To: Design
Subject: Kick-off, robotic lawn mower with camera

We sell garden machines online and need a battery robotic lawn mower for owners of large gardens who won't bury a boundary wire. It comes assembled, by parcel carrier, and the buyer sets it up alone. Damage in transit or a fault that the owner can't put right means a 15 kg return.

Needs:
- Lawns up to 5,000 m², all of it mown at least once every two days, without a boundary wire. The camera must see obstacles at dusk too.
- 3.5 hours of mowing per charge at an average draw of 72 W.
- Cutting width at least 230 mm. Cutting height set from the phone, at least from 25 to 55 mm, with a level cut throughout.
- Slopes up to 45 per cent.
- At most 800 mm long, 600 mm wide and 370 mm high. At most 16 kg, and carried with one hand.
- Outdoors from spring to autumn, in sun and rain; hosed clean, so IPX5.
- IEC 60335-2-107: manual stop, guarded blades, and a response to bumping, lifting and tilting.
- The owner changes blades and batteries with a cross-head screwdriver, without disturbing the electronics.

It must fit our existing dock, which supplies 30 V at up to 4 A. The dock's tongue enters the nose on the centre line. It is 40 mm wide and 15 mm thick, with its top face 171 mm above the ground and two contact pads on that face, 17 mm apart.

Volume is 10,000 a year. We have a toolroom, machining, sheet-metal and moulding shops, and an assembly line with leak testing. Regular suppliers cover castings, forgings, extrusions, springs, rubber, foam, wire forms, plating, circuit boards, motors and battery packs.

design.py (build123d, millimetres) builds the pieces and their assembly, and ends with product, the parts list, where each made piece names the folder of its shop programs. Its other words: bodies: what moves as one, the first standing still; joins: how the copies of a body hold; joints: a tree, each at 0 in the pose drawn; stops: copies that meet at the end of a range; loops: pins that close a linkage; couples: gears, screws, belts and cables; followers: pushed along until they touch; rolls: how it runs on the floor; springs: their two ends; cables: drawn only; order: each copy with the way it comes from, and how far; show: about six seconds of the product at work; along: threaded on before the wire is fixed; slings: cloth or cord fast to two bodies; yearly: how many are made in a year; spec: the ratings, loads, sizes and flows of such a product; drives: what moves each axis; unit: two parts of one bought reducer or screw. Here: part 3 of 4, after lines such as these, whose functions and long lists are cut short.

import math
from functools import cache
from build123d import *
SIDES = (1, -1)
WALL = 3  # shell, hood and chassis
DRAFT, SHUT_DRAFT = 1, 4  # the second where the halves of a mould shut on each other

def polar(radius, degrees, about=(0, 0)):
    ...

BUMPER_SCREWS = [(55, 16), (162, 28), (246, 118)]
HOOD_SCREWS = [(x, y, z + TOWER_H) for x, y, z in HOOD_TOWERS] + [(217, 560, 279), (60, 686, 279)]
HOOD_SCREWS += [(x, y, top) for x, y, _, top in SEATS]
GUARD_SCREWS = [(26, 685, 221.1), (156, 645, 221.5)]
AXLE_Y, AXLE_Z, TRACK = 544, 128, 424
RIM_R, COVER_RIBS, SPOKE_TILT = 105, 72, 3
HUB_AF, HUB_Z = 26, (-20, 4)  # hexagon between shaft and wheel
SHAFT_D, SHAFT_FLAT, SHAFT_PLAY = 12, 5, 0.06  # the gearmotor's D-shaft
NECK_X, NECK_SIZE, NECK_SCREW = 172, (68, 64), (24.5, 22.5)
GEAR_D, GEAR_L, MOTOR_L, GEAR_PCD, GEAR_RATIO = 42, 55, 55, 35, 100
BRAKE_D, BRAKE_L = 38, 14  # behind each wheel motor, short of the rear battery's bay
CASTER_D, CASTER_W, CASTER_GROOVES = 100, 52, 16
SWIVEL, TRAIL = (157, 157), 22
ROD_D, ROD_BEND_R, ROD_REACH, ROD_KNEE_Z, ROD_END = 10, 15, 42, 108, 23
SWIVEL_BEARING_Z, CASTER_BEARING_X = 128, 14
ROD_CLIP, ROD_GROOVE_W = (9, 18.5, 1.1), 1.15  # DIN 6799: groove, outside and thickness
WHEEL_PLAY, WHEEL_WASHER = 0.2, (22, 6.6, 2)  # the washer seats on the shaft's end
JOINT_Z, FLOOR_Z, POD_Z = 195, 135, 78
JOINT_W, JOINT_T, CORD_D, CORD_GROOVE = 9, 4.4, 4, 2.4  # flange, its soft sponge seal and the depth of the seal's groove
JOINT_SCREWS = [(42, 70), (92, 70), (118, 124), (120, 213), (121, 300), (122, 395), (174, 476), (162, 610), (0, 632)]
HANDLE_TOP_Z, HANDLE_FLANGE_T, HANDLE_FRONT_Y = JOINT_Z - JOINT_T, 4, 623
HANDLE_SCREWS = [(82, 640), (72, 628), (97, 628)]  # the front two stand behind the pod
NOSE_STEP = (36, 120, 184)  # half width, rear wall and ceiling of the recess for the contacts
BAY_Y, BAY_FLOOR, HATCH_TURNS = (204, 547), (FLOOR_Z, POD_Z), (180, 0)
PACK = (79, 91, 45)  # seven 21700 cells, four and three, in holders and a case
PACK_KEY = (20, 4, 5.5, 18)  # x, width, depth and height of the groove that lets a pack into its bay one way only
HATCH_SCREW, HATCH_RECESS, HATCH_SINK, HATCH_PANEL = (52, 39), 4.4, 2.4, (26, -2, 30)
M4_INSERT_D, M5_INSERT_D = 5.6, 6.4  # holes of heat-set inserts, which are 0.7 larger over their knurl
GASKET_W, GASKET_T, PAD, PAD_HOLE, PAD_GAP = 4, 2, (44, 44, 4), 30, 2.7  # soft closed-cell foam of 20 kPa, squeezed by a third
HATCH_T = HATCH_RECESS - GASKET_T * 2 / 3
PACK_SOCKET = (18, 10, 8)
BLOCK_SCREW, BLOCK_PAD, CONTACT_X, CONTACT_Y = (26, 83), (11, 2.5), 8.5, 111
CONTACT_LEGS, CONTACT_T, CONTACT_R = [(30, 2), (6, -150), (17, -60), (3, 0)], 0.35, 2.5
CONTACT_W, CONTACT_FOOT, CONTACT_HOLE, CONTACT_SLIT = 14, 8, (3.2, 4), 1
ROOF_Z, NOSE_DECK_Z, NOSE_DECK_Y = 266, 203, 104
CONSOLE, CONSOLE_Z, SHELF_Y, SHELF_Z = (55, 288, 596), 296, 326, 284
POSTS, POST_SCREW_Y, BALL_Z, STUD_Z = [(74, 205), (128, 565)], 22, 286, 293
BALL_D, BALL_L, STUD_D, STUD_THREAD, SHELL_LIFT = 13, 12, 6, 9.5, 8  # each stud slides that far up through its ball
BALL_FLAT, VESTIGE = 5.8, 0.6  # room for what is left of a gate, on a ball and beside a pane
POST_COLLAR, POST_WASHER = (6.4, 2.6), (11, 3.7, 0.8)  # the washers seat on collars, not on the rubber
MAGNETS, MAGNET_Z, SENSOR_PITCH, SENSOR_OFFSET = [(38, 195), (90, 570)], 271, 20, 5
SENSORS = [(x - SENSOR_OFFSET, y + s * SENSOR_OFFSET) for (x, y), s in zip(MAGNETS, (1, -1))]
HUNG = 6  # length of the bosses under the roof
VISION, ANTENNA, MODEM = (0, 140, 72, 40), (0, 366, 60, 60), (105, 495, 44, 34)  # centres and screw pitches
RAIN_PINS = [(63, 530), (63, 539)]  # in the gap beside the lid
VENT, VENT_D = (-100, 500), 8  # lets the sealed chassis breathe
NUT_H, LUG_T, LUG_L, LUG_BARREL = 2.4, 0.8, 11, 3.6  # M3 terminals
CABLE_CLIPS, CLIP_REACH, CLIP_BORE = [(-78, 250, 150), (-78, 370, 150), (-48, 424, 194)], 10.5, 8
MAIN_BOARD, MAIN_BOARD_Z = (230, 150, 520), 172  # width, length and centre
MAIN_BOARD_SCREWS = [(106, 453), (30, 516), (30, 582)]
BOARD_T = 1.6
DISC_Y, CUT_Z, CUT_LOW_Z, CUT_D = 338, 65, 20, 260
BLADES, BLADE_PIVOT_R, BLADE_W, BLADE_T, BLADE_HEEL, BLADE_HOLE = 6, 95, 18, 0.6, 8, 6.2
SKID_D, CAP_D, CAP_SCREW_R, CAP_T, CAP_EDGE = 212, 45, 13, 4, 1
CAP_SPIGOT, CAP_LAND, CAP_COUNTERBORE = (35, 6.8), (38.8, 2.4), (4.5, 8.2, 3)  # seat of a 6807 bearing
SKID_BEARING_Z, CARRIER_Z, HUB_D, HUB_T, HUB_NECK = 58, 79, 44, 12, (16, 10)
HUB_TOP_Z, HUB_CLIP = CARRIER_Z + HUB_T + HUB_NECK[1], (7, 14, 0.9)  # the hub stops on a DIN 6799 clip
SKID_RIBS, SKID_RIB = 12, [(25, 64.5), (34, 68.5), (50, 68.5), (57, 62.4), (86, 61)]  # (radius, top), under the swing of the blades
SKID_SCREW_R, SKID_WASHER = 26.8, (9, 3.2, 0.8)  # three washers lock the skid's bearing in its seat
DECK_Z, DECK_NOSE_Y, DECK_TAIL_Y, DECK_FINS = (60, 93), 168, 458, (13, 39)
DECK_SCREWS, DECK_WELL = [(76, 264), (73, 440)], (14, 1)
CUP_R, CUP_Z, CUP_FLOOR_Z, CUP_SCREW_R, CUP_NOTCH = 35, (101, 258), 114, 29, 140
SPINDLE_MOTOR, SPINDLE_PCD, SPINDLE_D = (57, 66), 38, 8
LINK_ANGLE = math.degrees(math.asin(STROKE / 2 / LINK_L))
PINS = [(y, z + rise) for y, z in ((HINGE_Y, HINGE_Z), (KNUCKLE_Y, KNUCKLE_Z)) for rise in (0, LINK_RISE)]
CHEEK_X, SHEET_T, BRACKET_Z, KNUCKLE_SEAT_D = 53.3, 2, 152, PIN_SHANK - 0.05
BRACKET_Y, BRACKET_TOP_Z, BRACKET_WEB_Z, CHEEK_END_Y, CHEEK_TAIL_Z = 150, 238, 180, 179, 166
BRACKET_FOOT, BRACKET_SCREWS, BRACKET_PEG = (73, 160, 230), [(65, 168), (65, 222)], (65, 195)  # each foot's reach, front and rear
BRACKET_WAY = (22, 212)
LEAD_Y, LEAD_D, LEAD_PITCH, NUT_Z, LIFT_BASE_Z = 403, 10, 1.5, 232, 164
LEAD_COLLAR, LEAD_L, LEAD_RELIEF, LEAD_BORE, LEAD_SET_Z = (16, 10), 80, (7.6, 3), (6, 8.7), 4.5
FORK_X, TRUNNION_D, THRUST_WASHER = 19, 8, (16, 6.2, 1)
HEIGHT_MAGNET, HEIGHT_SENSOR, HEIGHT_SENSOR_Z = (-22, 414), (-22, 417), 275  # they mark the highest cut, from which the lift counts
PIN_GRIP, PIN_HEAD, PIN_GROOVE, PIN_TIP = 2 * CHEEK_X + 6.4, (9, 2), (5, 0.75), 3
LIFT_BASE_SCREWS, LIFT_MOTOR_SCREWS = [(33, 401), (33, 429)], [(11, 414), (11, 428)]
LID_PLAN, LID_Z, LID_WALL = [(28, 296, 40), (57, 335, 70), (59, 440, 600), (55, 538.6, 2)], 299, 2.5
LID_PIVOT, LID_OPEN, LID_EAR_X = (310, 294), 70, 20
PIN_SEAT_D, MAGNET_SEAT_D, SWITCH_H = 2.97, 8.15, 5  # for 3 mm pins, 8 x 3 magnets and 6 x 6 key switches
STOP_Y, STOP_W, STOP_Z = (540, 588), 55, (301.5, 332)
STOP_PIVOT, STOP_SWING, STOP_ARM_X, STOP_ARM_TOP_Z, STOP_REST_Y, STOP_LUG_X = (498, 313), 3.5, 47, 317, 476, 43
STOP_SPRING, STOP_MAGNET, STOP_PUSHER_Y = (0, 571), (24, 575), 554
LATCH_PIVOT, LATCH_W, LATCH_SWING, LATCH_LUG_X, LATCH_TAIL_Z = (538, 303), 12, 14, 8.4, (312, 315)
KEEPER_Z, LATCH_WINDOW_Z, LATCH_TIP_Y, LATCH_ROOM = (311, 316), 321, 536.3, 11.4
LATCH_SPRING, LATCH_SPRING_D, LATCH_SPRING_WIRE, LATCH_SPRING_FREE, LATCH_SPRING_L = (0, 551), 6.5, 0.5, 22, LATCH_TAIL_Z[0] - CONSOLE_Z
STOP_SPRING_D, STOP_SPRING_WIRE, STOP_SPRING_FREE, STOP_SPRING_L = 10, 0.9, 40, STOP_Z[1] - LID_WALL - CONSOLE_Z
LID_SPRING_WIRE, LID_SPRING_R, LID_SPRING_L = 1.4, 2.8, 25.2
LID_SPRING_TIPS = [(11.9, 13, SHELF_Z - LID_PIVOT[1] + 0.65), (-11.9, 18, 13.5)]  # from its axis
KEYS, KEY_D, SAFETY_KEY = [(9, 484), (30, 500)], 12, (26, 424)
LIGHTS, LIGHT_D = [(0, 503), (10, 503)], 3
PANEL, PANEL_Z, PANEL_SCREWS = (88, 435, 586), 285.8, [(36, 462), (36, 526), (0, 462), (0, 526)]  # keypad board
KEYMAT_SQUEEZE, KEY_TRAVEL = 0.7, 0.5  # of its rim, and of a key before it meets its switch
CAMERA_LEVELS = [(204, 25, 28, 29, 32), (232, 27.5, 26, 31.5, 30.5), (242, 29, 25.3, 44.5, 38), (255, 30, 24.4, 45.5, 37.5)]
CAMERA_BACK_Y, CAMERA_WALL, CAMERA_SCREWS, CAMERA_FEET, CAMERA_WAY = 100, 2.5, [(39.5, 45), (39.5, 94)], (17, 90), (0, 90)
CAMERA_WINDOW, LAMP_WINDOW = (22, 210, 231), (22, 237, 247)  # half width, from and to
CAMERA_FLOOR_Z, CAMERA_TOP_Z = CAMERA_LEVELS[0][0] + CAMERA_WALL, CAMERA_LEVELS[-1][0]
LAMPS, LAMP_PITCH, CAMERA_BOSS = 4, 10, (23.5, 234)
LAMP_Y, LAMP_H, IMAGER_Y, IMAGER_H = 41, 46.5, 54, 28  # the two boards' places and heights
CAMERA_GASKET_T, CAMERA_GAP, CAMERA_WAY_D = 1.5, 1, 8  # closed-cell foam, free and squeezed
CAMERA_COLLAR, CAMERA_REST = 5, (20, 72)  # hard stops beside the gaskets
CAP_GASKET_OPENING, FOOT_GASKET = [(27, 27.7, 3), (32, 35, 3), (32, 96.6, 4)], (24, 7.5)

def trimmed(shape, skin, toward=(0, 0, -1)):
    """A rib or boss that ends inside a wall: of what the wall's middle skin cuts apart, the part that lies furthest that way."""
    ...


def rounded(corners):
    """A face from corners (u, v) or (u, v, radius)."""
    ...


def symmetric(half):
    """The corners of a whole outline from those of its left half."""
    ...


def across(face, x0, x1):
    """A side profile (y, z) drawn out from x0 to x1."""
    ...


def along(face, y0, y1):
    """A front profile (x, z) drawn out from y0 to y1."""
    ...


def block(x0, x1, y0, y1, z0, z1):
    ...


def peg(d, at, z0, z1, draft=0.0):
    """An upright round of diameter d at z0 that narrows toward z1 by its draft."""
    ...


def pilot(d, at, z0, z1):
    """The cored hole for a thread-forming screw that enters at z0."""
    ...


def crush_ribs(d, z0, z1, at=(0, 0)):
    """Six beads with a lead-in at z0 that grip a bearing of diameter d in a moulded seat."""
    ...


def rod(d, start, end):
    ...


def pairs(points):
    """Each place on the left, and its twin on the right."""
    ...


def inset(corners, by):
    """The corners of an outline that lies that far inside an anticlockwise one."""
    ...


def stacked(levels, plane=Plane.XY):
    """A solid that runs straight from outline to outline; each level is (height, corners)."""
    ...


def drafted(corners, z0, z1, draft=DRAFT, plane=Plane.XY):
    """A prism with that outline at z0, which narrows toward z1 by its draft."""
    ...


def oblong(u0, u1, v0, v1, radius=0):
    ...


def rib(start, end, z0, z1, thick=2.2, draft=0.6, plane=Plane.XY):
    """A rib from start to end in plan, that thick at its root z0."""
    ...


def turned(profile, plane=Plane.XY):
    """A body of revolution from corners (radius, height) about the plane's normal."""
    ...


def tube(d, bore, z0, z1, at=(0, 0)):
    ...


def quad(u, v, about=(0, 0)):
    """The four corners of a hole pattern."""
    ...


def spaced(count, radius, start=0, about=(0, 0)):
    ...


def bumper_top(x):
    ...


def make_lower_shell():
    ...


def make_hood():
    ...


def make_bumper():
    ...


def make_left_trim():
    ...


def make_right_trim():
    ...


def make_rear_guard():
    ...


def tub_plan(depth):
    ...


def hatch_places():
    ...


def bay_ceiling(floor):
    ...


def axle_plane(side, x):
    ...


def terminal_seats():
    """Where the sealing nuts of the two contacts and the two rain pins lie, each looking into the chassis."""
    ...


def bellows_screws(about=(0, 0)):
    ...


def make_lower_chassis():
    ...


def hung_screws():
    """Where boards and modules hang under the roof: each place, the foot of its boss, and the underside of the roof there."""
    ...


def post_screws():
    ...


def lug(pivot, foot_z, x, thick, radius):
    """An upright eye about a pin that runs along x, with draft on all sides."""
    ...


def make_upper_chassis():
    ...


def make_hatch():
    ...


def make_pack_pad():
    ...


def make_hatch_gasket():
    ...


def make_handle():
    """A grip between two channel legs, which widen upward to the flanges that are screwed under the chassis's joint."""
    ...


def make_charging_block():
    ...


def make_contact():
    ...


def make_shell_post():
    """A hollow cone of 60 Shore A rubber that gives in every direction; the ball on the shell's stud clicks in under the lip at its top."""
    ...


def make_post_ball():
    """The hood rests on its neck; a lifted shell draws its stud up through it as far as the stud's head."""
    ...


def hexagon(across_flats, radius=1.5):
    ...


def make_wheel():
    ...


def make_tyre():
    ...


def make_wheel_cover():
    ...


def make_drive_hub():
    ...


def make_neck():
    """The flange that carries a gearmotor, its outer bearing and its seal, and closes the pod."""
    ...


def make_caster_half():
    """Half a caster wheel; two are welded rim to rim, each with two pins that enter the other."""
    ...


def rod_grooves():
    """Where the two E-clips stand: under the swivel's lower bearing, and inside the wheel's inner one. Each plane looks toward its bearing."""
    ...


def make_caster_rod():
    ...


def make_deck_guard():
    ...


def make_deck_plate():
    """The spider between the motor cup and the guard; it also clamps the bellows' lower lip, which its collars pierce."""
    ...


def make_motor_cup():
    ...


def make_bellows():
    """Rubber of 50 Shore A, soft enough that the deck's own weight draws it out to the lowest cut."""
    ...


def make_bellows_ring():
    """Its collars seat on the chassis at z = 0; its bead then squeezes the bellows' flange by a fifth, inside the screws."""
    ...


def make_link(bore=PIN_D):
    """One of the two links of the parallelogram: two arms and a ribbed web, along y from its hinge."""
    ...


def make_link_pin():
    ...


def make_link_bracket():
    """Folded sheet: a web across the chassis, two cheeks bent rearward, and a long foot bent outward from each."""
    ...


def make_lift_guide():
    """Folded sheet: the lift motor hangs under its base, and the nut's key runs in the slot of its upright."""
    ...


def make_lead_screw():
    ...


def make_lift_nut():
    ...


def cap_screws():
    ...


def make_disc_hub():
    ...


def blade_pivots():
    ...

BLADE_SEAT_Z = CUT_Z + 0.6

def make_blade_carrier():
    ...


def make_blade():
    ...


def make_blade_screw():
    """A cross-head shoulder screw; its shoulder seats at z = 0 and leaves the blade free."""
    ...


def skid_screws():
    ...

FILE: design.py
@cache
def make_skid_disc():
    """The disc under the blades, smooth below and ribbed above; it idles on a 6807 bearing, so two holes reach all six blade screws."""
    z, r, top = SKID_BEARING_Z, SKID_D / 2, SKID_BEARING_Z + 7
    crest = turned([(SKID_RIB[0][0], z), (SKID_RIB[-1][0] + 2, z), *SKID_RIB[::-1]])
    with BuildPart() as disc:
        add(turned([(21.5, z - 2), (r - 4, z - 2, 6), (r, z + 1.5), (r - 0.05, z + 3), (r - 2, z + 3), (r - 5, z + 0.4, 3), (26.3, z + 0.4), (26.1, top), (21.5, top)]))
        add([peg(7, p, z, top, 1) for p in skid_screws()])
        add([rib((0, 0), tip, z, top + 5, 2).intersect(crest).solid() for tip in spaced(SKID_RIBS, r, 180 / SKID_RIBS)])
        add([turned([(0, z), (23.6, z), (23.7, top), (0, top)]), *(pilot(2.3, p, top, z + 0.4) for p in skid_screws())], mode=Mode.SUBTRACT)
        add(crush_ribs(47, top - 0.2, z - 0.5))  # the ground presses the disc's lip against the bearing
        add([peg(11, p, z - 3, z + 1) for p in spaced(2, BLADE_PIVOT_R, 90)], mode=Mode.SUBTRACT)
    return disc.part


@cache
def make_hub_cap():
    (spigot, high), (land, step), (hole, sink, deep) = CAP_SPIGOT, CAP_LAND, CAP_COUNTERBORE
    with BuildPart() as cap:
        add(turned([(0, -CAP_T), (CAP_D / 2 - CAP_EDGE, -CAP_T), (CAP_D / 2, CAP_EDGE - CAP_T), (CAP_D / 2, -step), (land / 2, -step), (land / 2, 0),
                    (spigot / 2, 0), (spigot / 2, high - 0.5), (spigot / 2 - 0.5, high), (0, high)]))
        with Locations(*[Plane((*p, -CAP_T), z_dir=(0, 0, -1)) for p in cap_screws()]):
            CounterBoreHole(hole / 2, sink / 2, deep)
    return cap.part


# ---------------------------------------------------------------- controls and camera
def lid_body(depth):
    """The lid as a solid, that far under its outside: a vaulted top, a bevel at the front and sides and a skirt."""
    plan, radius, peak = inset(symmetric(LID_PLAN), depth), 1900, (580, 327.6)
    arc = Edge.make_three_point_arc(*((x, peak[0], peak[1] - depth - x * x / 1000) for x in (-70, 0, 70)))
    section = Face(Wire([arc, *Wire.make_polygon([arc @ 1, (70, peak[0], 280), (-70, peak[0], 280), arc @ 0], close=False).edges()]))
    vault = Solid.revolve(section, 10, Axis((0, peak[0], peak[1] - radius), (1, 0, 0)))
    slope = Plane((0, 0, 0), x_dir=(1, 0, 0), z_dir=(0, -math.sin(math.radians(4.3)), math.cos(math.radians(4.3))))
    wide = [(x, y + 22 + 30 * (y > STOP_Y[0] - 10), r) for x, y, r in plan]
    bevel = stacked([(255, inset(wide, -12)), (290, inset(wide, 10))], slope)
    return drafted(plan, LID_Z - depth, 335, 2).intersect(vault).solid().intersect(bevel).solid()


def latch_window():
    """The opening in the lid's rear wall; the latch hooks over the bar under it."""
    rear = LID_PLAN[-1][1]
    return drafted(oblong(-LATCH_W / 2 - 1, LATCH_W / 2 + 1, KEEPER_Z[1], LATCH_WINDOW_Z), 4 - rear, -rear - 2, -0.5, Plane.XZ)


@cache
def make_lid():
    rear = LID_PLAN[-1][1]
    with BuildPart() as lid:
        add(lid_body(0))
        add(lid_body(LID_WALL), mode=Mode.SUBTRACT)
        add([trimmed(lug(LID_PIVOT, 312, s * LID_EAR_X, 4, 4), lid_body(0.8).cut(lid_body(1.6))) for s in SIDES])
        notches = [(-LATCH_ROOM, LATCH_ROOM, KEEPER_Z[0]), *((s * STOP_ARM_X - 2.8, s * STOP_ARM_X + 2.8, STOP_ARM_TOP_Z + 1) for s in SIDES)]
        add([latch_window(), *(drafted(oblong(x0, x1, rear - 4, rear + 2), z, LID_Z - 1, -SHUT_DRAFT) for x0, x1, z in notches)], mode=Mode.SUBTRACT)
        add(rod(3.2, (-30, *LID_PIVOT), (30, *LID_PIVOT)), mode=Mode.SUBTRACT)
    return lid.part


def stop_body(depth):
    """The stop button as a solid, that far under its outside: a skirt, sloping flanks and a pad set back from the lid."""
    (front, rear), (z0, z1) = STOP_Y, STOP_Z
    levels = [(z0 - depth, 0, 0, 0), (317 - depth / 3, 0.6, 0.3, 0.6), (z1 - 5.5 - depth, 5.5, 0.6, 4), (z1 - 4.8 - depth, 6, 4, 4.4),
              (z1 - 1 - depth, 8.6, 6.5, 6.8), (z1 - depth, 10.6, 8.5, 8.8)]
    return stacked([(z, inset(symmetric([(STOP_W - side, front + lead, 3), (STOP_W - side - 3, rear - back, 15)]), depth)) for z, side, lead, back in levels])


def latch_notch():
    """Room for the lid's latch in the button's front wall."""
    return drafted(oblong(-LATCH_ROOM - 1, LATCH_ROOM + 1, STOP_Y[0] - 4, STOP_Y[0] + 6), STOP_Z[0] - 1, LATCH_WINDOW_Z + 2, SHUT_DRAFT)


@cache
def make_stop_button():
    under = STOP_Z[1] - LID_WALL
    with BuildPart() as button:
        add(stop_body(0))
        add(stop_body(LID_WALL), mode=Mode.SUBTRACT)
        add([peg(7.6, STOP_SPRING, under + 1, under - 5, 3), peg(11, STOP_MAGNET, STOP_Z[0], under + 1, -0.5)])
        # The rib that turns the latch, and the two arms, each with a gusset behind the front wall
        add(rib((-LATCH_W / 2, STOP_PUSHER_Y), (LATCH_W / 2, STOP_PUSHER_Y), under + 1, LATCH_TAIL_Z[1], 2.2))
        (front, _), (z0, _), top = STOP_Y, STOP_Z, STOP_ARM_TOP_Z
        arm = rounded([(STOP_REST_Y - 3, z0), (front + 2, z0), (front + 2, top), (STOP_PIVOT[0] - 5, top, 5), (STOP_REST_Y - 2.8, z0 + 5, 2)])
        gusset = rounded([(front + 1, z0 + 1), (front + 5, z0 + 1), (front + 24, under + 1), (front + 1, under + 1)])
        for x in (s * STOP_ARM_X for s in SIDES):
            add(across(arm, x - 2, x + 2).intersect(rib((x, STOP_REST_Y - 5), (x, front + 3), z0, top, 3.2)).solid())
            add(across(gusset, x - 2, x + 2).intersect(rib((x, front), (x, front + 25), under + 1, z0, 2.4)).solid().intersect(stop_body(LID_WALL / 2)).solid())
        add([peg(4, STOP_SPRING, under - 5, under, 2), peg(MAGNET_SEAT_D, STOP_MAGNET, STOP_Z[0], STOP_Z[0] + 3), peg(7, STOP_MAGNET, STOP_Z[0], under, 0.5),
             rod(3.2, (-60, *STOP_PIVOT), (60, *STOP_PIVOT))], mode=Mode.SUBTRACT)
        add(latch_notch(), mode=Mode.SUBTRACT)
    return button.part


@cache
def make_lid_latch():
    """A bell crank: a hook with a lead-in stands in the lid's window, and a sprung tail lies under the stop button."""
    (y, z), (low, high), hook, tip = LATCH_PIVOT, LATCH_TAIL_Z, KEEPER_Z[1] + 0.1, LATCH_TIP_Y
    back, end = y + 5.5, STOP_PUSHER_Y + 3
    side = [(y - 3.5, z - 3.5, 3.3), (back, z - 3.5, 4), (back, low, 1), (end, low), (end, high), (back, high, 1), (back, hook + 4, 1), (tip + 3.4, hook + 4),
            (tip, hook + 0.6), (tip, hook), (y + 2.3, hook), (y + 2.3, z + 3.5, 1), (y - 3.5, z + 3.5, 3.3)]
    with BuildPart() as latch:
        add([drafted(side, 0, s * LATCH_W / 2, 0.5, Plane.YZ) for s in SIDES])
        add(peg(5, LATCH_SPRING, low + 1, low - 2))
        add([Plane.YZ * peg(3.2, LATCH_PIVOT, 0, s * LATCH_W / 2, -0.5) for s in SIDES], mode=Mode.SUBTRACT)
    return latch.part


@cache
def make_keymat():
    board, under = PANEL_Z + BOARD_T, CONSOLE_Z - WALL
    outline = oblong(-41, 41, 471, 513, 6)
    with BuildPart() as mat:
        add([drafted(outline, under, board - KEYMAT_SQUEEZE, 2), *(peg(KEY_D, p, under, CONSOLE_Z + 1.5, 2) for p in pairs(KEYS))])
        add([peg(LIGHT_D, p, under, CONSOLE_Z, 2) for p in pairs(LIGHTS)])  # light pipes
        add([drafted(inset(outline, 2), board - KEYMAT_SQUEEZE, under - 1, 2), *(peg(KEY_D - 2.4, p, under - 1, CONSOLE_Z, 2) for p in pairs(KEYS))], mode=Mode.SUBTRACT)
        add([peg(3.5, p, CONSOLE_Z + 0.5, board + SWITCH_H + KEY_TRAVEL, 2) for p in pairs(KEYS)])  # plungers over the switches
    return mat.part


@cache
def make_safety_key():
    with BuildPart() as key:
        add(turned([(MAGNET_SEAT_D / 2, -9.5), (6.5, -9.5), (6.95, -8.8), (7.1, 0), (12, 0), (11.9, 2.4), (0, 2.4), (0, 0), (3.3, 0), (3.5, -6.5),
                    (MAGNET_SEAT_D / 2, -6.5)]))
        add(drafted(oblong(-2, 2, -11, 11, 1.6), 2, 20, 2))  # the shut lid stands close over the grip
    return key.part


def camera_plan(level, depth):
    _, face, y, half, side_y = level
    return inset(symmetric([(face, y, 4), (half, side_y, 4), (half, CAMERA_BACK_Y - (CAMERA_LEVELS[-1][0] - level[0]) / 40, 6)]), depth)


def camera_face():
    """The plane of the camera's face, which looks a little downward; its y is the height."""
    (z0, _, y0, *_), (z1, _, y1, *_) = CAMERA_LEVELS[0], CAMERA_LEVELS[-1]
    return Plane((0, y0 + (y0 - y1) * z0 / (z1 - z0), 0), x_dir=(1, 0, 0), z_dir=(0, z0 - z1, y1 - y0))


def window(size, depth):
    half, z0, z1 = size
    return inset(oblong(-half, half, z0, z1, 4.5), depth)


def window_opening(size):
    """The opening with the ledge on which its pane is bonded, eased at one end for the pane's gate."""
    half, z0, z1 = size
    relief = oblong(half - 2, half + VESTIGE, (z0 + z1) / 2 - 1.5, (z0 + z1) / 2 + 1.5, 0.5)
    return drafted(window(size, 0), 1.5, -0.5, 5, camera_face()).fuse(drafted(window(size, 1.2), 0, -4, 5, camera_face()), drafted(relief, 1.5, -0.3, 5, camera_face()))


@cache
def make_camera_housing():
    wall, floor, top, face = CAMERA_WALL, CAMERA_LEVELS[0][0], CAMERA_LEVELS[-1][0], camera_face()
    with BuildPart() as housing:
        add(stacked([(level[0], camera_plan(level, 0)) for level in CAMERA_LEVELS]))
        add([drafted(window(size, -2.6), -1, 1.5, 8, face) for size in (CAMERA_WINDOW, LAMP_WINDOW)])  # bezels
        add(face * peg(5, CAMERA_BOSS, -1, 1.8, 8))
        add(stacked([(level[0] + rise, camera_plan(level, wall)) for level, rise in zip(CAMERA_LEVELS, (wall, 1.2, 1.2, 0))]), mode=Mode.SUBTRACT)
        # Bosses for the cap, and slots for the lamp board and the camera module
        flare = stacked([(level[0] + 0.5, camera_plan(level, wall / 2)) for level in CAMERA_LEVELS])
        inside = [peg(7.8, p, top, 232, -0.6) for p in pairs(CAMERA_SCREWS)]
        slots = []
        for x, y, s in [(x, y + BOARD_T / 2, s) for x, y in ((26.1, LAMP_Y), (19.1, IMAGER_Y)) for s in SIDES]:
            inside += [drafted(oblong(s * (x - 2.4), s * (x + 2.4), y - 3.2, y + 3.2), floor + 1, top - 3, 0.6),
                       rib((s * (x + 1), y), (s * 48, y), floor + 1, top - 3, 2.4, 0.6)]
            slots.append(drafted(oblong(s * (x - 4), s * x, y - 0.85, y + 0.85), floor + wall, top, -0.6))
        add([part.intersect(flare).solid() for part in inside])
        add(slots, mode=Mode.SUBTRACT)
        add([window_opening(CAMERA_WINDOW), window_opening(LAMP_WINDOW)], mode=Mode.SUBTRACT)
        add([pilot(2.3, p, top, top - 12) for p in pairs(CAMERA_SCREWS)] + [peg(3.2, p, floor, floor + wall) for p in pairs([CAMERA_FEET])]
            + [peg(CAMERA_WAY_D, CAMERA_WAY, floor, floor + wall)], mode=Mode.SUBTRACT)
    return housing.part


@cache
def make_camera_cap():
    top, level = CAMERA_LEVELS[-1][0], CAMERA_LEVELS[-1]

    def body(depth):
        dome = stacked([(top - depth, camera_plan(level, depth)), (top + 5 - depth / 2, camera_plan(level, depth + 0.3)),
                        (top + 11 - depth, camera_plan(level, depth + 3.4))])
        notches = [drafted(inset(oblong(x - math.copysign(4, x), x + math.copysign(20, x), y - 4 - 20 * (y < 70), y + 4 + 20 * (y > 70), 4), -depth), top + 12,
                           top + 2.5 - depth * 1.2, 2) for x, y in pairs(CAMERA_SCREWS)]
        return dome.cut(*notches).solid()

    with BuildPart() as cap:
        add(body(0))
        add(body(CAMERA_WALL), mode=Mode.SUBTRACT)
        add([rib((-14, y + BOARD_T / 2), (14, y + BOARD_T / 2), top + 9.5, CAMERA_FLOOR_Z + high - CAMERA_GAP, 2.2)
             for y, high in ((LAMP_Y, LAMP_H), (IMAGER_Y, IMAGER_H))])  # hold the boards down
        add([peg(CAMERA_COLLAR, p, top + 1, top - CAMERA_GAP, 1) for p in pairs(CAMERA_SCREWS)])
        add([peg(3.2, p, top - CAMERA_GAP, top + 3) for p in pairs(CAMERA_SCREWS)], mode=Mode.SUBTRACT)
    return cap.part


def cap_gasket_plan():
    """A gasket's outline, its opening, and its holes as (diameter, place)."""
    return camera_plan(CAMERA_LEVELS[-1], 0.2), symmetric(CAP_GASKET_OPENING), [(CAMERA_COLLAR + 0.2, p) for p in pairs(CAMERA_SCREWS)]


def foot_gasket_plan():
    (half, reach), y = FOOT_GASKET, CAMERA_WAY[1]
    return oblong(-half, half, y - reach, y + reach, 3), None, [(CAMERA_WAY_D, CAMERA_WAY), *((CAMERA_COLLAR + 0.2, p) for p in pairs([CAMERA_FEET]))]


def camera_gasket(outline, opening, holes):
    with BuildPart() as gasket:
        with BuildSketch():
            add(rounded(outline))
            if opening:
                add(rounded(opening), mode=Mode.SUBTRACT)
            for d, at in holes:
                with Locations(at):
                    Circle(d / 2, mode=Mode.SUBTRACT)
        extrude(amount=CAMERA_GASKET_T)
    return gasket.part


@cache
def make_cap_gasket():
    return camera_gasket(*cap_gasket_plan())


@cache
def make_foot_gasket():
    return camera_gasket(*foot_gasket_plan())


def pane(size):
    half, z0, z1 = size
    return inset(oblong(-half, half, (z0 - z1) / 2, (z1 - z0) / 2, 4.5), 0.15)


@cache
def make_camera_window():
    with BuildPart() as glass:
        add(drafted(pane(CAMERA_WINDOW), 1.5, 0, 5))
    return glass.part


@cache
def make_lamp_lens():
    with BuildPart() as lens:
        add(drafted(pane(LAMP_WINDOW), 1.5, 0, 5))
        with GridLocations(LAMP_PITCH, 0, LAMPS, 1):
            add(turned([(0, 1), (4.4, 1), (4, 1.8, 1), (2, 2.5, 3), (0, 2.5)]))
    return lens.part


def board(corners, holes, hole_d):
    with BuildPart() as laminate:
        with BuildSketch():
            add(rounded(corners))
            if holes:
                with Locations(*holes):
                    Circle(hole_d / 2, mode=Mode.SUBTRACT)
        extrude(amount=BOARD_T)
    return laminate.part


def main_board_plan():
    width, length, middle = MAIN_BOARD
    return oblong(-width / 2, width / 2, -length / 2, length / 2, 4), [(x, y - middle) for x, y in pairs(MAIN_BOARD_SCREWS)], 3.8


def keypad_board_plan():
    width, front, rear = PANEL
    return oblong(-width / 2, width / 2, 0, rear - front, 4), [(x, y - front) for x, y in pairs(PANEL_SCREWS)], 3.2


def sensor_board_plan():
    return oblong(-13, 13, -15, 15, 2), [(0, s * SENSOR_PITCH / 2) for s in SIDES], 3.2


def lamp_board_plan():
    """An arch over the camera's lens, whose legs stand on the housing's floor."""
    return [(-26, 0), (-14, 0), (-14, 25, 3), (14, 25, 3), (14, 0), (26, 0), (26, LAMP_H), (-26, LAMP_H)], [], 0


@cache
def make_main_board():
    return board(*main_board_plan())


@cache
def make_keypad_board():
    return board(*keypad_board_plan())


@cache
def make_sensor_board():
    return board(*sensor_board_plan())


@cache
def make_lamp_board():
    return board(*lamp_board_plan())


@cache
def make_stop_spring():
    with BuildPart() as spring:
        add(tube(STOP_SPRING_D, STOP_SPRING_D - 2 * STOP_SPRING_WIRE, 0, STOP_SPRING_L))
    return spring.part


@cache
def make_latch_spring():
    with BuildPart() as spring:
        add(tube(LATCH_SPRING_D, LATCH_SPRING_D - 2 * LATCH_SPRING_WIRE, 0, LATCH_SPRING_L))
    return spring.part


@cache
def make_lid_spring():
    """A torsion spring about x: one leg stands on the console's shelf, the other under the lid."""
    r, wire = LID_SPRING_R, LID_SPRING_WIRE
    with BuildPart() as spring:
        add(Plane.YZ * tube(2 * r + wire, 2 * r - wire, -LID_SPRING_L / 2, LID_SPRING_L / 2))
        for x, y, z in LID_SPRING_TIPS:
            root = polar(r - 0.05, math.degrees(math.atan2(z, y) + math.copysign(math.acos(r / math.hypot(y, z)), z)))
            add(rod(wire - 0.1, (x, *root), (x, y, z)))
    return spring.part


# ---------------------------------------------------------------- bought parts
@cache
def pan_screw(d, length, head_d, head_h, point=0.0):
    with BuildPart() as screw:
        tip = [(d / 10, -length), (d / 2, point - length)] if point else [(d * 0.39, -length), (d / 2, d * 0.12 - length)]
        add(turned([(0, -length), *tip, (d / 2, 0), (head_d / 2, 0), (head_d / 2, head_h, head_h * 0.55), (0, head_h)]))
        with Locations((0, 0, head_h)), PolarLocations(0, 2, angular_range=180):
            Box(d, d / 5, head_h, mode=Mode.SUBTRACT)
    return screw.part


def tapping_screw(d, length):
    return pan_screw(d, length, round(1.9 * d, 1), 0.83 * d, 0.8 * d)


@cache
def ring(d, bore, z0, z1):
    with BuildPart() as part:
        add(tube(d, bore, z0, z1))
    return part.part


@cache
def slug(d, z0, z1):
    with BuildPart() as part:
        add(peg(d, (0, 0), z0, z1))
    return part.part


@cache
def make_nut():
    with BuildPart() as nut:
        with BuildSketch():
            RegularPolygon(2.75, 6, major_radius=False)
            Circle(1.5, mode=Mode.SUBTRACT)
        extrude(amount=NUT_H)
    return nut.part


@cache
def make_ring_lug():
    z = LUG_BARREL / 2
    with BuildPart() as terminal:
        add([peg(6.4, (0, 0), 0, LUG_T), block(-1.5, 1.5, 0, 6, 0, LUG_T), rod(LUG_BARREL - 0.2, (0, 5, z), (0, LUG_L, z))])
        add(peg(3.2, (0, 0), 0, LUG_T), mode=Mode.SUBTRACT)
    return terminal.part


@cache
def make_pack_socket():
    """It snaps up into a bay's roof, which lies on z = 0; its three sprung poles press on the pack."""
    u, v, high = PACK_SOCKET
    with BuildPart() as socket:
        add([block(-u / 2, u / 2, -v / 2, v / 2, 0, high), block(-u / 2 - 2, u / 2 + 2, -v / 2 - 2, v / 2 + 2, -1.5, 0)])
        add([along(rounded([(s * (u / 2 - 0.5), WALL), (s * (u / 2 + 0.6), WALL), (s * (u / 2 - 0.5), high)]), -3, 3) for s in SIDES])
        add([block(s * (u / 2 - 1.8), s * (u / 2 - 0.8), -v, v, 0, high) for s in SIDES], mode=Mode.SUBTRACT)
        add([block(x - 1.2, x + 1.2, -3, 3, -PAD_GAP, -1) for x in (-5, 0, 5)])
    return socket.part


@cache
def make_vent():
    """It snaps down into the roof, which lies under z = 0."""
    r = VENT_D / 2
    with BuildPart() as vent:
        add(turned([(0, 4), (r + 3.5, 4, 1.5), (r + 3.5, 0), (r, 0), (r, -WALL), (r + 0.5, -WALL), (r - 0.4, -WALL - 3), (r - 1, -WALL - 3), (r - 1, 2), (0, 2)]))
        add(block(-1, 1, -r - 1, r + 1, -WALL - 3, -0.5), mode=Mode.SUBTRACT)
    return vent.part


@cache
def make_grommet():
    r = BRACKET_WAY[0] / 2
    with BuildPart() as grommet:
        add(turned([(r - 3, -2, 1), (r + 2, -2, 1), (r + 2, 0), (r, 0), (r, SHEET_T), (r + 2, SHEET_T), (r + 2, SHEET_T + 2, 1), (r - 3, SHEET_T + 2, 1)]))
    return grommet.part


@cache
def make_cable_clip():
    r = CLIP_BORE / 2
    with BuildPart() as clip:
        with BuildSketch(Plane.XZ):
            Polygon((-4.5, 0), (CLIP_REACH, 0), (CLIP_REACH, 2), (-4.5, 2), align=None)
            with Locations((CLIP_REACH, r + 1)):
                Circle(r + 1.1)
                Circle(r, mode=Mode.SUBTRACT)
        extrude(amount=4.5, both=True)
        add(peg(3.8, (0, 0), 0, 2), mode=Mode.SUBTRACT)
    return clip.part


@cache
def make_blade_insert():
    with BuildPart() as insert:
        add(turned([(2.15, 0), (M4_INSERT_D / 2, 0), (M4_INSERT_D / 2, -8), (2, -8), (2, -1.6), (2.15, -1.6)]))
    return insert.part


@cache
def make_e_clip(groove, outside, thick):
    with BuildPart() as clip:
        with BuildSketch():
            Circle(outside / 2)
            Circle(groove / 2, mode=Mode.SUBTRACT)
            Rectangle(outside, round(0.83 * groove, 1), align=(Align.MIN, Align.CENTER), mode=Mode.SUBTRACT)
        extrude(amount=thick)
    return clip.part


@cache
def make_caster_bearing_outer():
    """The outer ring of a 6900, with the seals set back from its faces."""
    with BuildPart() as outer:
        add([tube(22, 19, 0, 6), tube(20, 13.86, 0.4, 5.6)])
    return outer.part


@cache
def make_push_on_washer():
    with BuildPart() as washer:
        add(turned([(ROD_D / 2, 0), (6.6, 0), (9.2, 1), (9.2, 1.5), (6.6, 0.5), (ROD_D / 2, 0.5)]))
    return washer.part


@cache
def make_shaft_seal(bore, d):
    with BuildPart() as seal:
        add(turned([(bore / 2, 0), (d / 2, 0), (d / 2, 4), (d / 2 - 1.2, 4), (d / 2 - 1.2, 1.2), (bore / 2 + 1.2, 1.2), (bore / 2 + 1, 3.4), (bore / 2 - 0.15, 3.4)]))
    return seal.part


@cache
def make_neck_ring():
    with BuildPart() as seal:
        Torus(24.5, 1)
    return seal.part


@cache
def make_joint_cord():
    with BuildPart() as cord:
        path = rounded(tub_plan(-2.5)).outer_wire()
        with BuildSketch(Plane(path @ 0, z_dir=path % 0)):
            Circle(CORD_D / 2)
        sweep(path=path)
    return cord.part


@cache
def make_ball_stud():
    """A shoulder screw that carries a post's ball; its shoulder seats at z = 0."""
    under = BALL_L + SHELL_LIFT
    with BuildPart() as stud:
        add(turned([(0, -STUD_THREAD), (2.5, -STUD_THREAD), (2.5, 0), (STUD_D / 2, 0), (STUD_D / 2, under), (5, under), (5, under + 4.5, 0.6), (0, under + 4.5)]))
        add(drafted(hexagon(3, 0), under + 4.5, under + 2, 0), mode=Mode.SUBTRACT)
    return stud.part


GEAR_HOLES, SHAFT_L = spaced(4, GEAR_PCD / 2, 45), TRACK / 2 + HUB_Z[1] + WALL + WHEEL_PLAY - NECK_X


@cache
def make_wheel_gearbox():
    with BuildPart() as case:
        add(turned([(6.03, 0), (GEAR_D / 2 - 0.5, 0), (GEAR_D / 2, -0.5), (GEAR_D / 2, -GEAR_L), (17, -GEAR_L), (17, -12), (6.03, -12)]))
        add([peg(3, p, 0, -8) for p in GEAR_HOLES], mode=Mode.SUBTRACT)
    return case.part


@cache
def make_wheel_shaft():
    with BuildPart() as shaft:
        add(turned([(0, 4 - GEAR_L), (16, 4 - GEAR_L), (16, -12.1), (SHAFT_D / 2, -12.1), (SHAFT_D / 2, SHAFT_L - 0.5), (SHAFT_D / 2 - 0.5, SHAFT_L),
                    (3, SHAFT_L), (3, SHAFT_L - 14), (0, SHAFT_L - 14)]))
        add(block(SHAFT_FLAT, 9, -9, 9, TRACK / 2 + HUB_Z[0] - NECK_X, 60), mode=Mode.SUBTRACT)
    return shaft.part


@cache
def make_wheel_stator():
    """The motor's case with that of its brake behind it."""
    z0, z1 = -GEAR_L, -GEAR_L - MOTOR_L
    end, r = z1 - BRAKE_L, BRAKE_D / 2
    with BuildPart() as stator:
        add(turned([(2.53, z0), (GEAR_D / 2 - 0.2, z0), (GEAR_D / 2 - 0.2, z1 + 1), (GEAR_D / 2 - 1, z1), (r, z1), (r, end), (0, end), (0, end + 2),
                    (r - 3.5, end + 2), (r - 3.5, end + 4.2), (2.53, end + 4.2), (2.53, z1 + 8), (11, z1 + 8), (11, z0 - 6), (2.53, z0 - 6)]))
    return stator.part


@cache
def make_wheel_rotor():
    """The motor's rotor, whose shaft also carries the brake's disc, drawn released."""
    z0, z1 = -GEAR_L, -GEAR_L - MOTOR_L
    end, r = z1 - BRAKE_L, BRAKE_D / 2 - 4
    with BuildPart() as rotor:
        add(turned([(0, z0 + 3.5), (2.5, z0 + 3.5), (2.5, z0 - 6.1), (10.5, z0 - 6.1), (10.5, z1 + 8.1), (2.5, z1 + 8.1), (2.5, end + 4.1), (r, end + 4.1),
                    (r, end + 2.1), (0, end + 2.1)]))
    return rotor.part


SPINDLE_HOLES = spaced(4, SPINDLE_PCD / 2, 45)


@cache
def make_blade_stator():
    r, high = SPINDLE_MOTOR[0] / 2, SPINDLE_MOTOR[1]
    with BuildPart() as stator:
        add(turned([(4.03, -1.4), (10, -1.4), (10, 0), (r, 0), (r, high, 3), (4.03, high), (4.03, high - 10), (14.5, high - 10), (14.5, 10), (4.03, 10)]))
        add([peg(4, p, 0, 8) for p in SPINDLE_HOLES], mode=Mode.SUBTRACT)
    return stator.part

@cache
def make_blade_rotor():
    high, tip, r = SPINDLE_MOTOR[1], CARRIER_Z - 2.5 - CUP_FLOOR_Z, SPINDLE_D / 2
    with BuildPart() as rotor:
        add(turned([(0, tip), (r - 0.5, tip), (r, tip + 0.5), (r, 10.1), (14, 10.1), (14, high - 10.1), (r, high - 10.1), (r, high - 1), (0, high - 1)]))
        flat, groove = CARRIER_Z + HUB_T / 2 - CUP_FLOOR_Z, HUB_TOP_Z - CUP_FLOOR_Z
        add([block(-5, 5, r - 0.5, 6, flat - 3, flat + 3), tube(SPINDLE_D + 1, HUB_CLIP[0], groove, groove + HUB_CLIP[2] + 0.04)], mode=Mode.SUBTRACT)
    return rotor.part


@cache
def make_lift_motor():
    with BuildPart() as case:
        add([block(-16, 16, -15, 31, -22, 0), rod(24, (0, 31, -12), (0, 62, -12))])
        add([peg(6.06, (0, 0), 0, -21), peg(20, (0, 0), -5, -15), *(peg(3, (x, y - LEAD_Y), 0, -7) for x, y in pairs(LIFT_MOTOR_SCREWS))], mode=Mode.SUBTRACT)
    return case.part


@cache
def make_lift_shaft():
    with BuildPart() as shaft:
        add([turned([(0, -20), (3, -20), (3, 10.5), (2.5, 11), (0, 11)]), peg(19, (0, 0), -5.1, -14.9)])
        add(block(2.5, 4, -4, 4, 3, 12), mode=Mode.SUBTRACT)
    return shaft.part


@cache
def make_battery():
    with BuildPart() as pack:
        Box(*PACK, align=(Align.CENTER, Align.CENTER, Align.MIN))
        fillet(pack.edges().filter_by(Axis.Z), 4)
        x, wide, deep, high = PACK_KEY
        add(block(x - wide / 2, x + wide / 2, PACK[1] / 2 - deep, PACK[1] / 2, PACK[2] - high, PACK[2]), mode=Mode.SUBTRACT)
    return pack.part


@cache
def make_module(u, v, body, high):
    """A bought board that hangs under the roof by four corner holes, its cased part beneath it."""
    with BuildPart() as module:
        add([block(-u / 2 - 4, u / 2 + 4, -v / 2 - 4, v / 2 + 4, -BOARD_T, 0), block(-body[0] / 2, body[0] / 2, -body[1] / 2, body[1] / 2, -BOARD_T - high, -1)])
        add([peg(3.2, p, 0, -3) for p in quad(u / 2, v / 2)], mode=Mode.SUBTRACT)
    return module.part


@cache
def make_antenna():
    u, v = ANTENNA[2:]
    with BuildPart() as antenna:
        add([block(-u / 2 - 4, u / 2 + 4, -v / 2 - 4, v / 2 + 4, -BOARD_T, 0), block(-20, 20, -20, 20, -1, 5), block(-15, 15, -12, 12, -5, -1)])
        add([peg(3.2, p, 0, -3) for p in quad(u / 2, v / 2)], mode=Mode.SUBTRACT)
    return antenna.part


@cache
def make_imager():
    """The camera module: its board stands on z = 0, and the lens looks along -y."""
    z = IMAGER_H / 2
    with BuildPart() as imager:
        add([block(-19, 19, 0, BOARD_T, 0, IMAGER_H), block(-9, 9, -9, 0.5, z - 9, z + 9), rod(14, (0, -8, z), (0, -21, z))])
        add(turned([(0, 22.6), (3, 22.3, 6), (5.5, 20.9), (0, 20.9)], Plane((0, 0, z), z_dir=(0, -1, 0))))
    return imager.part


# ---------------------------------------------------------------- assembly
def facing(point, way):
    """The place of a part whose own z points that way; a screw's head looks that way."""
    return Plane(point, z_dir=way).location


def from_above(places, z=None):
    return [Pos(p[0], p[1], p[2] if z is None else z) for p in places]


def from_below(places, z=None):
    return [place * Rot(180, 0, 0) for place in from_above(places, z)]


LEAD_Z = LIFT_BASE_Z + SHEET_T + THRUST_WASHER[2]
CONTACT_Z = NOSE_STEP[2] - NUT_H - CONTACT_T
HUNG_Z = ROOF_Z - WALL - HUNG

if __name__ == "__main__":
    deck = Pos(0, DISC_Y, 0)
    necks = [axle_plane(s, NECK_X).location for s in SIDES]
    wheels = [axle_plane(s, TRACK / 2).location for s in SIDES]
    swivels = from_above(pairs([SWIVEL]), 0)
    swivel_bearings = [at * Pos(0, 0, z) for at in swivels for z in (SWIVEL_BEARING_Z, JOINT_Z - 6)]
    caster_sides = [at * Plane((0, TRAIL, CASTER_D / 2), x_dir=(0, s, 0), z_dir=(s, 0, 0)).location for at in swivels for s in SIDES]
    bays = [Pos(0, y, z) for y, z in zip(BAY_Y, BAY_FLOOR)]
    hatch_holes = [bay * place for bay in bays for place in from_below(quad(*HATCH_SCREW), 0)]
    pins = [facing((PIN_GRIP / 2, *p), (1, 0, 0)) for p in PINS]
    blade_seats = [deck * place for place in from_below(blade_pivots(), BLADE_SEAT_Z)]
    face, contacts = camera_face().location, pairs([(CONTACT_X, CONTACT_Y)])
    magnets = from_above(pairs(MAGNETS), MAGNET_Z) + [Pos(*STOP_MAGNET, STOP_Z[0]), Pos(*SAFETY_KEY, CONSOLE_Z - 9.5), Pos(*HEIGHT_MAGNET, CUP_Z[1] - 3)]
    skid_seats = [deck * place for place in from_above(skid_screws(), SKID_BEARING_Z + 7)]
    terminals = terminal_seats()
    clips = [Pos(p) * Rot(0, 0, turn) for p, turn in zip(CABLE_CLIPS, (180, 180, 0))]

    assembly = Compound(children=[
        Pos() * make_lower_chassis(),  # Lower chassis-1
        Pos() * make_upper_chassis(),  # Upper chassis-1
        Pos(0, 0, JOINT_Z - CORD_GROOVE / 2) * make_joint_cord(),  # Chassis seal-1
        *[at * tapping_screw(4.2, 13) for at in from_below(pairs(JOINT_SCREWS), JOINT_Z - JOINT_T)],  # Chassis screw
        Pos() * make_handle(),  # Handle-1
        *[at * tapping_screw(4.2, 19) for at in from_below(pairs(HANDLE_SCREWS), HANDLE_TOP_Z - HANDLE_FLANGE_T)],  # Handle screw
        Pos() * make_lower_shell(),  # Lower shell-1
        Pos() * make_hood(),  # Hood-1
        *[at * Pos(0, 0, WALL) * tapping_screw(4.2, 13) for at in from_below(pairs(HOOD_SCREWS))],  # Hood screw
        Pos() * make_bumper(),  # Bumper-1
        *[at * tapping_screw(4.2, 13) for at in from_below([(*p, bumper_top(p[0]) - WALL) for p in pairs(BUMPER_SCREWS)])],  # Bumper screw
        Pos() * make_left_trim(),  # Left trim-1
        Pos() * make_right_trim(),  # Right trim-1
        Pos() * make_rear_guard(),  # Rear guard-1
        *[at * Pos(0, 0, WALL + 0.1) * tapping_screw(4.2, 13) for at in from_below(pairs(GUARD_SCREWS))],  # Guard screw
        *[at * make_shell_post() for at in from_above(pairs(POSTS), ROOF_Z)],  # Shell post
        *[at * ring(*POST_WASHER[:2], 0, POST_WASHER[2]) for at in from_above(post_screws(), ROOF_Z + POST_COLLAR[1])],  # Post washer
        *[at * tapping_screw(3.5, 9.5) for at in from_above(post_screws(), ROOF_Z + POST_COLLAR[1] + POST_WASHER[2])],  # Post screw
        Pos(*VENT, ROOF_Z) * make_vent(),  # Vent-1
        *[at * make_post_ball() for at in from_above(pairs(POSTS), BALL_Z)],  # Post ball
        *[at * make_ball_stud() for at in from_below(pairs(POSTS), STUD_Z)],  # Ball stud
        *[at * ring(M5_INSERT_D, 5, -STUD_THREAD, 0) for at in from_below(pairs(POSTS), STUD_Z)],  # Stud insert
        *[at * slug(8, 0, 3) for at in magnets],  # Magnet
        *[at * make_hatch() for at in hatch_places()],  # Battery hatch
        *[at * Pos(0, 0, HATCH_T) * make_hatch_gasket() for at in bays],  # Hatch gasket
        *[at * Pos(0, 0, HATCH_RECESS) * make_battery() for at in bays],  # Battery
        *[at * Pos(0, 0, HATCH_RECESS + PACK[2]) * make_pack_pad() for at in bays],  # Battery pad
        *[Pos(0, y, bay_ceiling(z)) * make_pack_socket() for y, z in zip(BAY_Y, BAY_FLOOR)],  # Battery socket
        *[at * Pos(0, 0, -HATCH_SINK) * pan_screw(4, 8, 8, 3.1) for at in hatch_holes],  # Hatch screw
        *[at * Pos(0, 0, -HATCH_RECESS) * ring(M4_INSERT_D, 4, -6, 0) for at in hatch_holes],  # Hatch insert
        Pos() * make_charging_block(),  # Charging block-1
        *[at * tapping_screw(4.2, 13) for at in from_below(pairs([BLOCK_SCREW]), NOSE_STEP[2] - NUT_H - BLOCK_PAD[1])],  # Block screw
        *[Pos(x, y + CONTACT_HOLE[1], CONTACT_Z) * Rot(0, 0, 180) * make_contact() for x, y in contacts],  # Charging contact
        *[at * pan_screw(3, 12, 5.6, 2.4) for at in from_below(contacts, CONTACT_Z)],  # Terminal screw
        *[at * make_nut() for at in from_above(contacts, CONTACT_Z + CONTACT_T)],  # Contact nut
        *[at * pan_screw(3, 10, 5.6, 2.4) for at in from_above(RAIN_PINS, ROOF_Z)],  # Rain pin
        *[at * make_nut() for at in terminals],  # Sealing nut
        *[at * Pos(0, 0, NUT_H) * make_ring_lug() for at in terminals],  # Ring terminal
        *[at * Pos(0, 0, NUT_H + LUG_T) * make_nut() for at in terminals],  # Terminal nut
        *[at * make_neck() for at in necks],  # Motor neck
        *[at * Pos(0, 0, -1.35) * make_neck_ring() for at in necks],  # Neck O-ring
        *[at * Pos(*p, WALL) * tapping_screw(3.5, 13) for at in necks for p in quad(*NECK_SCREW)],  # Neck screw
        *[at * make_wheel_gearbox() for at in necks],  # Wheel gearbox
        *[at * make_wheel_shaft() for at in necks],  # Wheel shaft
        *[at * make_wheel_stator() for at in necks],  # Wheel motor stator
        *[at * make_wheel_rotor() for at in necks],  # Wheel motor rotor
        *[at * Pos(*p, WALL) * pan_screw(3, 8, 5.6, 2.4) for at in necks for p in GEAR_HOLES],  # Gearbox screw
        *[at * Pos(0, 0, 2) * ring(21, 15.4, 0, 5) for at in necks],  # Axle bearing outer
        *[at * Pos(0, 0, 2) * ring(14.9, 12, 0, 5) for at in necks],  # Axle bearing inner
        *[at * Pos(0, 0, 9) * make_shaft_seal(12, 22) for at in necks],  # Axle seal
        *[at * make_drive_hub() for at in wheels],  # Drive hub
        *[at * make_wheel() for at in wheels],  # Drive wheel
        *[at * make_tyre() for at in wheels],  # Tyre
        *[at * Rot(0, 0, SPOKE_TILT * s) * make_wheel_cover() for at, s in zip(wheels, SIDES)],  # Wheel cover
        *[at * Pos(0, 0, SHAFT_L) * ring(*WHEEL_WASHER[:2], 0, WHEEL_WASHER[2]) for at in necks],  # Wheel washer
        *[at * Pos(0, 0, SHAFT_L + WHEEL_WASHER[2]) * pan_screw(6, 12, 10.5, 3.3) for at in necks],  # Wheel screw
        *[at * make_caster_rod() for at in swivels],  # Caster rod
        *[at * make_caster_bearing_outer() for at in swivel_bearings],  # Swivel bearing outer
        *[at * ring(13.8, 10, 0, 6) for at in swivel_bearings],  # Swivel bearing inner
        *[at * groove.location * make_e_clip(*ROD_CLIP) for at in swivels for groove in rod_grooves()],  # Rod E-clip
        *[at * Pos(0, 0, JOINT_Z) * make_push_on_washer() for at in swivels],  # Swivel clip
        *[at * make_caster_half() for at in caster_sides],  # Caster half
        *[at * Pos(0, 0, CASTER_BEARING_X) * make_caster_bearing_outer() for at in caster_sides],  # Caster bearing outer
        *[at * Pos(0, 0, CASTER_BEARING_X) * ring(13.8, 10, 0, 6) for at in caster_sides],  # Caster bearing inner
        *[at * Pos(0, 0, CASTER_BEARING_X + 6) * make_push_on_washer() for at in caster_sides[::2]],  # Caster clip
        Pos() * make_link_bracket(),  # Link bracket-1
        *[at * tapping_screw(4.2, 13) for at in from_above(pairs(BRACKET_SCREWS), BRACKET_Z + SHEET_T)],  # Bracket screw
        facing((0, BRACKET_Y, BRACKET_WAY[1]), (0, 1, 0)) * make_grommet(),  # Grommet-1
        *[at * make_cable_clip() for at in clips],  # Cable clip
        *[at * Pos(0, 0, 2) * tapping_screw(3.5, 9.5) for at in clips],  # Clip screw
        *[Pos(0, *p) * Rot(LINK_ANGLE, 0, 0) * make_link() for p in PINS[:2]],  # Deck link
        *[at * make_link_pin() for at in pins],  # Link pin
        *[at * Pos(0, 0, -PIN_GRIP - 0.72) * make_e_clip(5, 11, 0.7) for at in pins],  # E-clip
        Pos() * make_lift_guide(),  # Lift guide-1
        *[at * tapping_screw(3.5, 9.5) for at in from_above(pairs(LIFT_BASE_SCREWS), LIFT_BASE_Z + SHEET_T)],  # Guide screw
        Pos(0, LEAD_Y, LIFT_BASE_Z) * make_lift_motor(),  # Lift motor-1
        Pos(0, LEAD_Y, LIFT_BASE_Z) * make_lift_shaft(),  # Lift motor shaft-1
        *[at * pan_screw(3, 8, 5.6, 2.4) for at in from_above(pairs(LIFT_MOTOR_SCREWS), LIFT_BASE_Z + SHEET_T)],  # Lift motor screw
        Pos(0, LEAD_Y, LIFT_BASE_Z + SHEET_T) * ring(*THRUST_WASHER[:2], 0, THRUST_WASHER[2]),  # Thrust washer-1
        Pos(0, LEAD_Y, LEAD_Z) * make_lead_screw(),  # Lead screw-1
        facing((7.5, LEAD_Y, LEAD_Z + LEAD_SET_Z), (1, 0, 0)) * slug(4, -5, 0),  # Lead set screw-1
        Pos(0, LEAD_Y, NUT_Z) * make_lift_nut(),  # Lift nut-1
        deck * make_motor_cup(),  # Motor cup-1
        deck * make_bellows(),  # Bellows-1
        deck * Pos(0, 0, FLOOR_Z) * make_bellows_ring(),  # Bellows ring-1
        *[deck * at * tapping_screw(3.5, 13) for at in from_below(bellows_screws(), FLOOR_Z - 4.2)],  # Bellows screw
        deck * make_deck_plate(),  # Deck plate-1
        *[deck * at * tapping_screw(3.5, 16) for at in from_below(spaced(4, CUP_SCREW_R), DECK_Z[1])],  # Cup screw
        deck * make_deck_guard(),  # Deck guard-1
        *[at * tapping_screw(4.2, 13) for at in from_below(pairs(DECK_SCREWS), DECK_Z[1] - WALL + DECK_WELL[1])],  # Deck screw
        deck * Pos(0, 0, CUP_FLOOR_Z) * make_blade_stator(),  # Blade motor stator-1
        deck * Pos(0, 0, CUP_FLOOR_Z) * make_blade_rotor(),  # Blade motor rotor-1
        *[deck * at * pan_screw(4, 8, 8, 3.1) for at in from_below(SPINDLE_HOLES, CUP_FLOOR_Z - WALL)],  # Blade motor screw
        deck * Pos(0, 0, CUP_FLOOR_Z - 3) * Rot(180, 0, 0) * make_shaft_seal(8, 16),  # Spindle seal-1
        deck * Pos(0, 0, HUB_TOP_Z) * make_e_clip(*HUB_CLIP),  # Hub clip-1
        deck * Pos(0, 0, CARRIER_Z) * make_disc_hub(),  # Disc hub-1
        deck * facing((0, SPINDLE_D / 2 + 15.5, CARRIER_Z + HUB_T / 2), (0, 1, 0)) * slug(5, -16, 0),  # Hub set screw-1
        deck * make_blade_carrier(),  # Blade carrier-1
        *[at * make_blade_insert() for at in blade_seats],  # Blade insert
        *[at * make_blade_screw() for at in blade_seats],  # Blade screw
        *[deck * Rot(0, 0, 90 + k * 360 / BLADES) * Pos(BLADE_PIVOT_R, 0, CUT_Z - BLADE_T) * make_blade() for k in range(BLADES)],  # Blade
        deck * make_skid_disc(),  # Skid disc-1
        deck * Pos(0, 0, SKID_BEARING_Z) * ring(47, 40, 0, 7),  # Skid bearing outer-1
        deck * Pos(0, 0, SKID_BEARING_Z) * ring(39.5, 35, 0, 7),  # Skid bearing inner-1
        *[at * ring(*SKID_WASHER[:2], 0, SKID_WASHER[2]) for at in skid_seats],  # Skid washer
        *[at * Pos(0, 0, SKID_WASHER[2]) * tapping_screw(2.9, 6.5) for at in skid_seats],  # Skid screw
        deck * Pos(0, 0, SKID_BEARING_Z) * make_hub_cap(),  # Hub cap-1
        *[deck * at * pan_screw(4, 30, 8, 3.1) for at in from_below(cap_screws(), SKID_BEARING_Z - 1)],  # Hub screw
        Pos(0, MAIN_BOARD[2], MAIN_BOARD_Z) * make_main_board(),  # Main board-1
        *[at * tapping_screw(3.5, 9.5) for at in from_above(pairs(MAIN_BOARD_SCREWS), MAIN_BOARD_Z + BOARD_T)],  # Board screw
        Pos(0, PANEL[1], PANEL_Z) * make_keypad_board(),  # Keypad board-1
        *[at * make_sensor_board() for at in from_below(pairs(SENSORS), HUNG_Z) + from_below([HEIGHT_SENSOR], HEIGHT_SENSOR_Z)],  # Sensor board
        Pos(*VISION[:2], HUNG_Z) * make_module(*VISION[2:], (58, 44), 14),  # Vision computer-1
        Pos(*MODEM[:2], HUNG_Z) * make_module(*MODEM[2:], (30, 30), 4),  # Modem-1
        Pos(*ANTENNA[:2], CONSOLE_Z - WALL - HUNG) * make_antenna(),  # Satellite receiver-1
        *[at * tapping_screw(2.9, 8) for at in from_below([(*p, foot - BOARD_T) for p, foot, _ in hung_screws()]) + from_below(pairs(PANEL_SCREWS), PANEL_Z)],  # Module screw
        Pos() * make_keymat(),  # Keymat-1
        Pos(*SAFETY_KEY, CONSOLE_Z) * make_safety_key(),  # Safety key-1
        Pos() * make_lid(),  # Lid-1
        facing((-25, *LID_PIVOT), (1, 0, 0)) * slug(3, 0, 50),  # Lid pin-1
        Pos(0, *LID_PIVOT) * make_lid_spring(),  # Lid spring-1
        Pos() * make_stop_button(),  # Stop button-1
        *[facing((s * (STOP_ARM_X - 8), *STOP_PIVOT), (s, 0, 0)) * slug(3, 0, 10) for s in SIDES],  # Stop pin
        Pos(*STOP_SPRING, CONSOLE_Z) * make_stop_spring(),  # Stop spring-1
        Pos() * make_lid_latch(),  # Lid latch-1
        facing((-10, *LATCH_PIVOT), (1, 0, 0)) * slug(3, 0, 20),  # Latch pin-1
        Pos(*LATCH_SPRING, CONSOLE_Z) * make_latch_spring(),  # Latch spring-1
        Pos() * make_camera_housing(),  # Camera housing-1
        Pos(0, 0, CAMERA_GAP) * make_camera_cap(),  # Camera cap-1
        Pos(0, 0, CAMERA_TOP_Z) * make_cap_gasket(),  # Cap gasket-1
        Pos(0, 0, NOSE_DECK_Z) * make_foot_gasket(),  # Foot gasket-1
        face * Pos(0, sum(CAMERA_WINDOW[1:]) / 2, -0.5) * make_camera_window(),  # Camera window-1
        face * Pos(0, sum(LAMP_WINDOW[1:]) / 2, -0.5) * make_lamp_lens(),  # Lamp lens-1
        Pos(0, IMAGER_Y, CAMERA_FLOOR_Z) * make_imager(),  # Camera module-1
        Pos(0, LAMP_Y + BOARD_T, CAMERA_FLOOR_Z) * Rot(90, 0, 0) * make_lamp_board(),  # Lamp board-1
        *[at * tapping_screw(2.9, 9.5) for at in from_above(pairs([CAMERA_FEET]), CAMERA_FLOOR_Z) + from_above(pairs(CAMERA_SCREWS), CAMERA_TOP_Z + CAMERA_GAP + CAMERA_WALL)],  # Camera screw
    ])


# ---------------------------------------------------------------- product
SHELL_GREY, HOOD_GREY, CHASSIS_GREY, BLACK = "#55555a plastic", "#4a4e54 plastic", "#3c3c41 plastic", "#17151a plastic"


def made(name, material, finish, **more):
    return {name: {"folder": name.lower().replace(" ", "_"), "material": material, "finish": finish, **more}}


def bought(names, what, **more):
    return {name: {"bought": what, **more} for name in names.split(", ")}


def tapped(d, pitch, places, z0, z1):
    return [{"male": False, "d": d, "pitch": pitch, "from": [*p, z0], "to": [*p, z1]} for p in places]


WHEEL_DRIVE = "brushless planetary gear motor 42 mm, 24 V 30 W, 100:1, with Hall sensors and a spring-applied brake 24 V 0.1 Nm, 38 x 14 mm"
BLADE_DRIVE = "brushless motor 57 mm, 24 V 100 W, 3000 rpm, with Hall sensors, two 608-2RS bearings, and a flat and clip groove on its shaft"
LIFT_DRIVE = "worm gear motor 24 V 4 W, 120 rpm, with Hall encoder"
CASTER_BEARING = "sealed ball bearing 6900-2RS 10 x 22 x 6"
SKID_BEARING = "sealed ball bearing 6807-2RS 35 x 47 x 7"
STAINLESS, BRASS = {"material": "stainless steel 304", "finish": "stainless steel"}, {"material": "brass", "finish": "brass"}

PIECES = {
    **made("Lower chassis", "PP-GF30", CHASSIS_GREY), **made("Upper chassis", "PP-GF30", "#26262a plastic"),
    **made("Lower shell", "ASA", SHELL_GREY), **made("Hood", "ASA", HOOD_GREY), **made("Bumper", "ASA", BLACK),
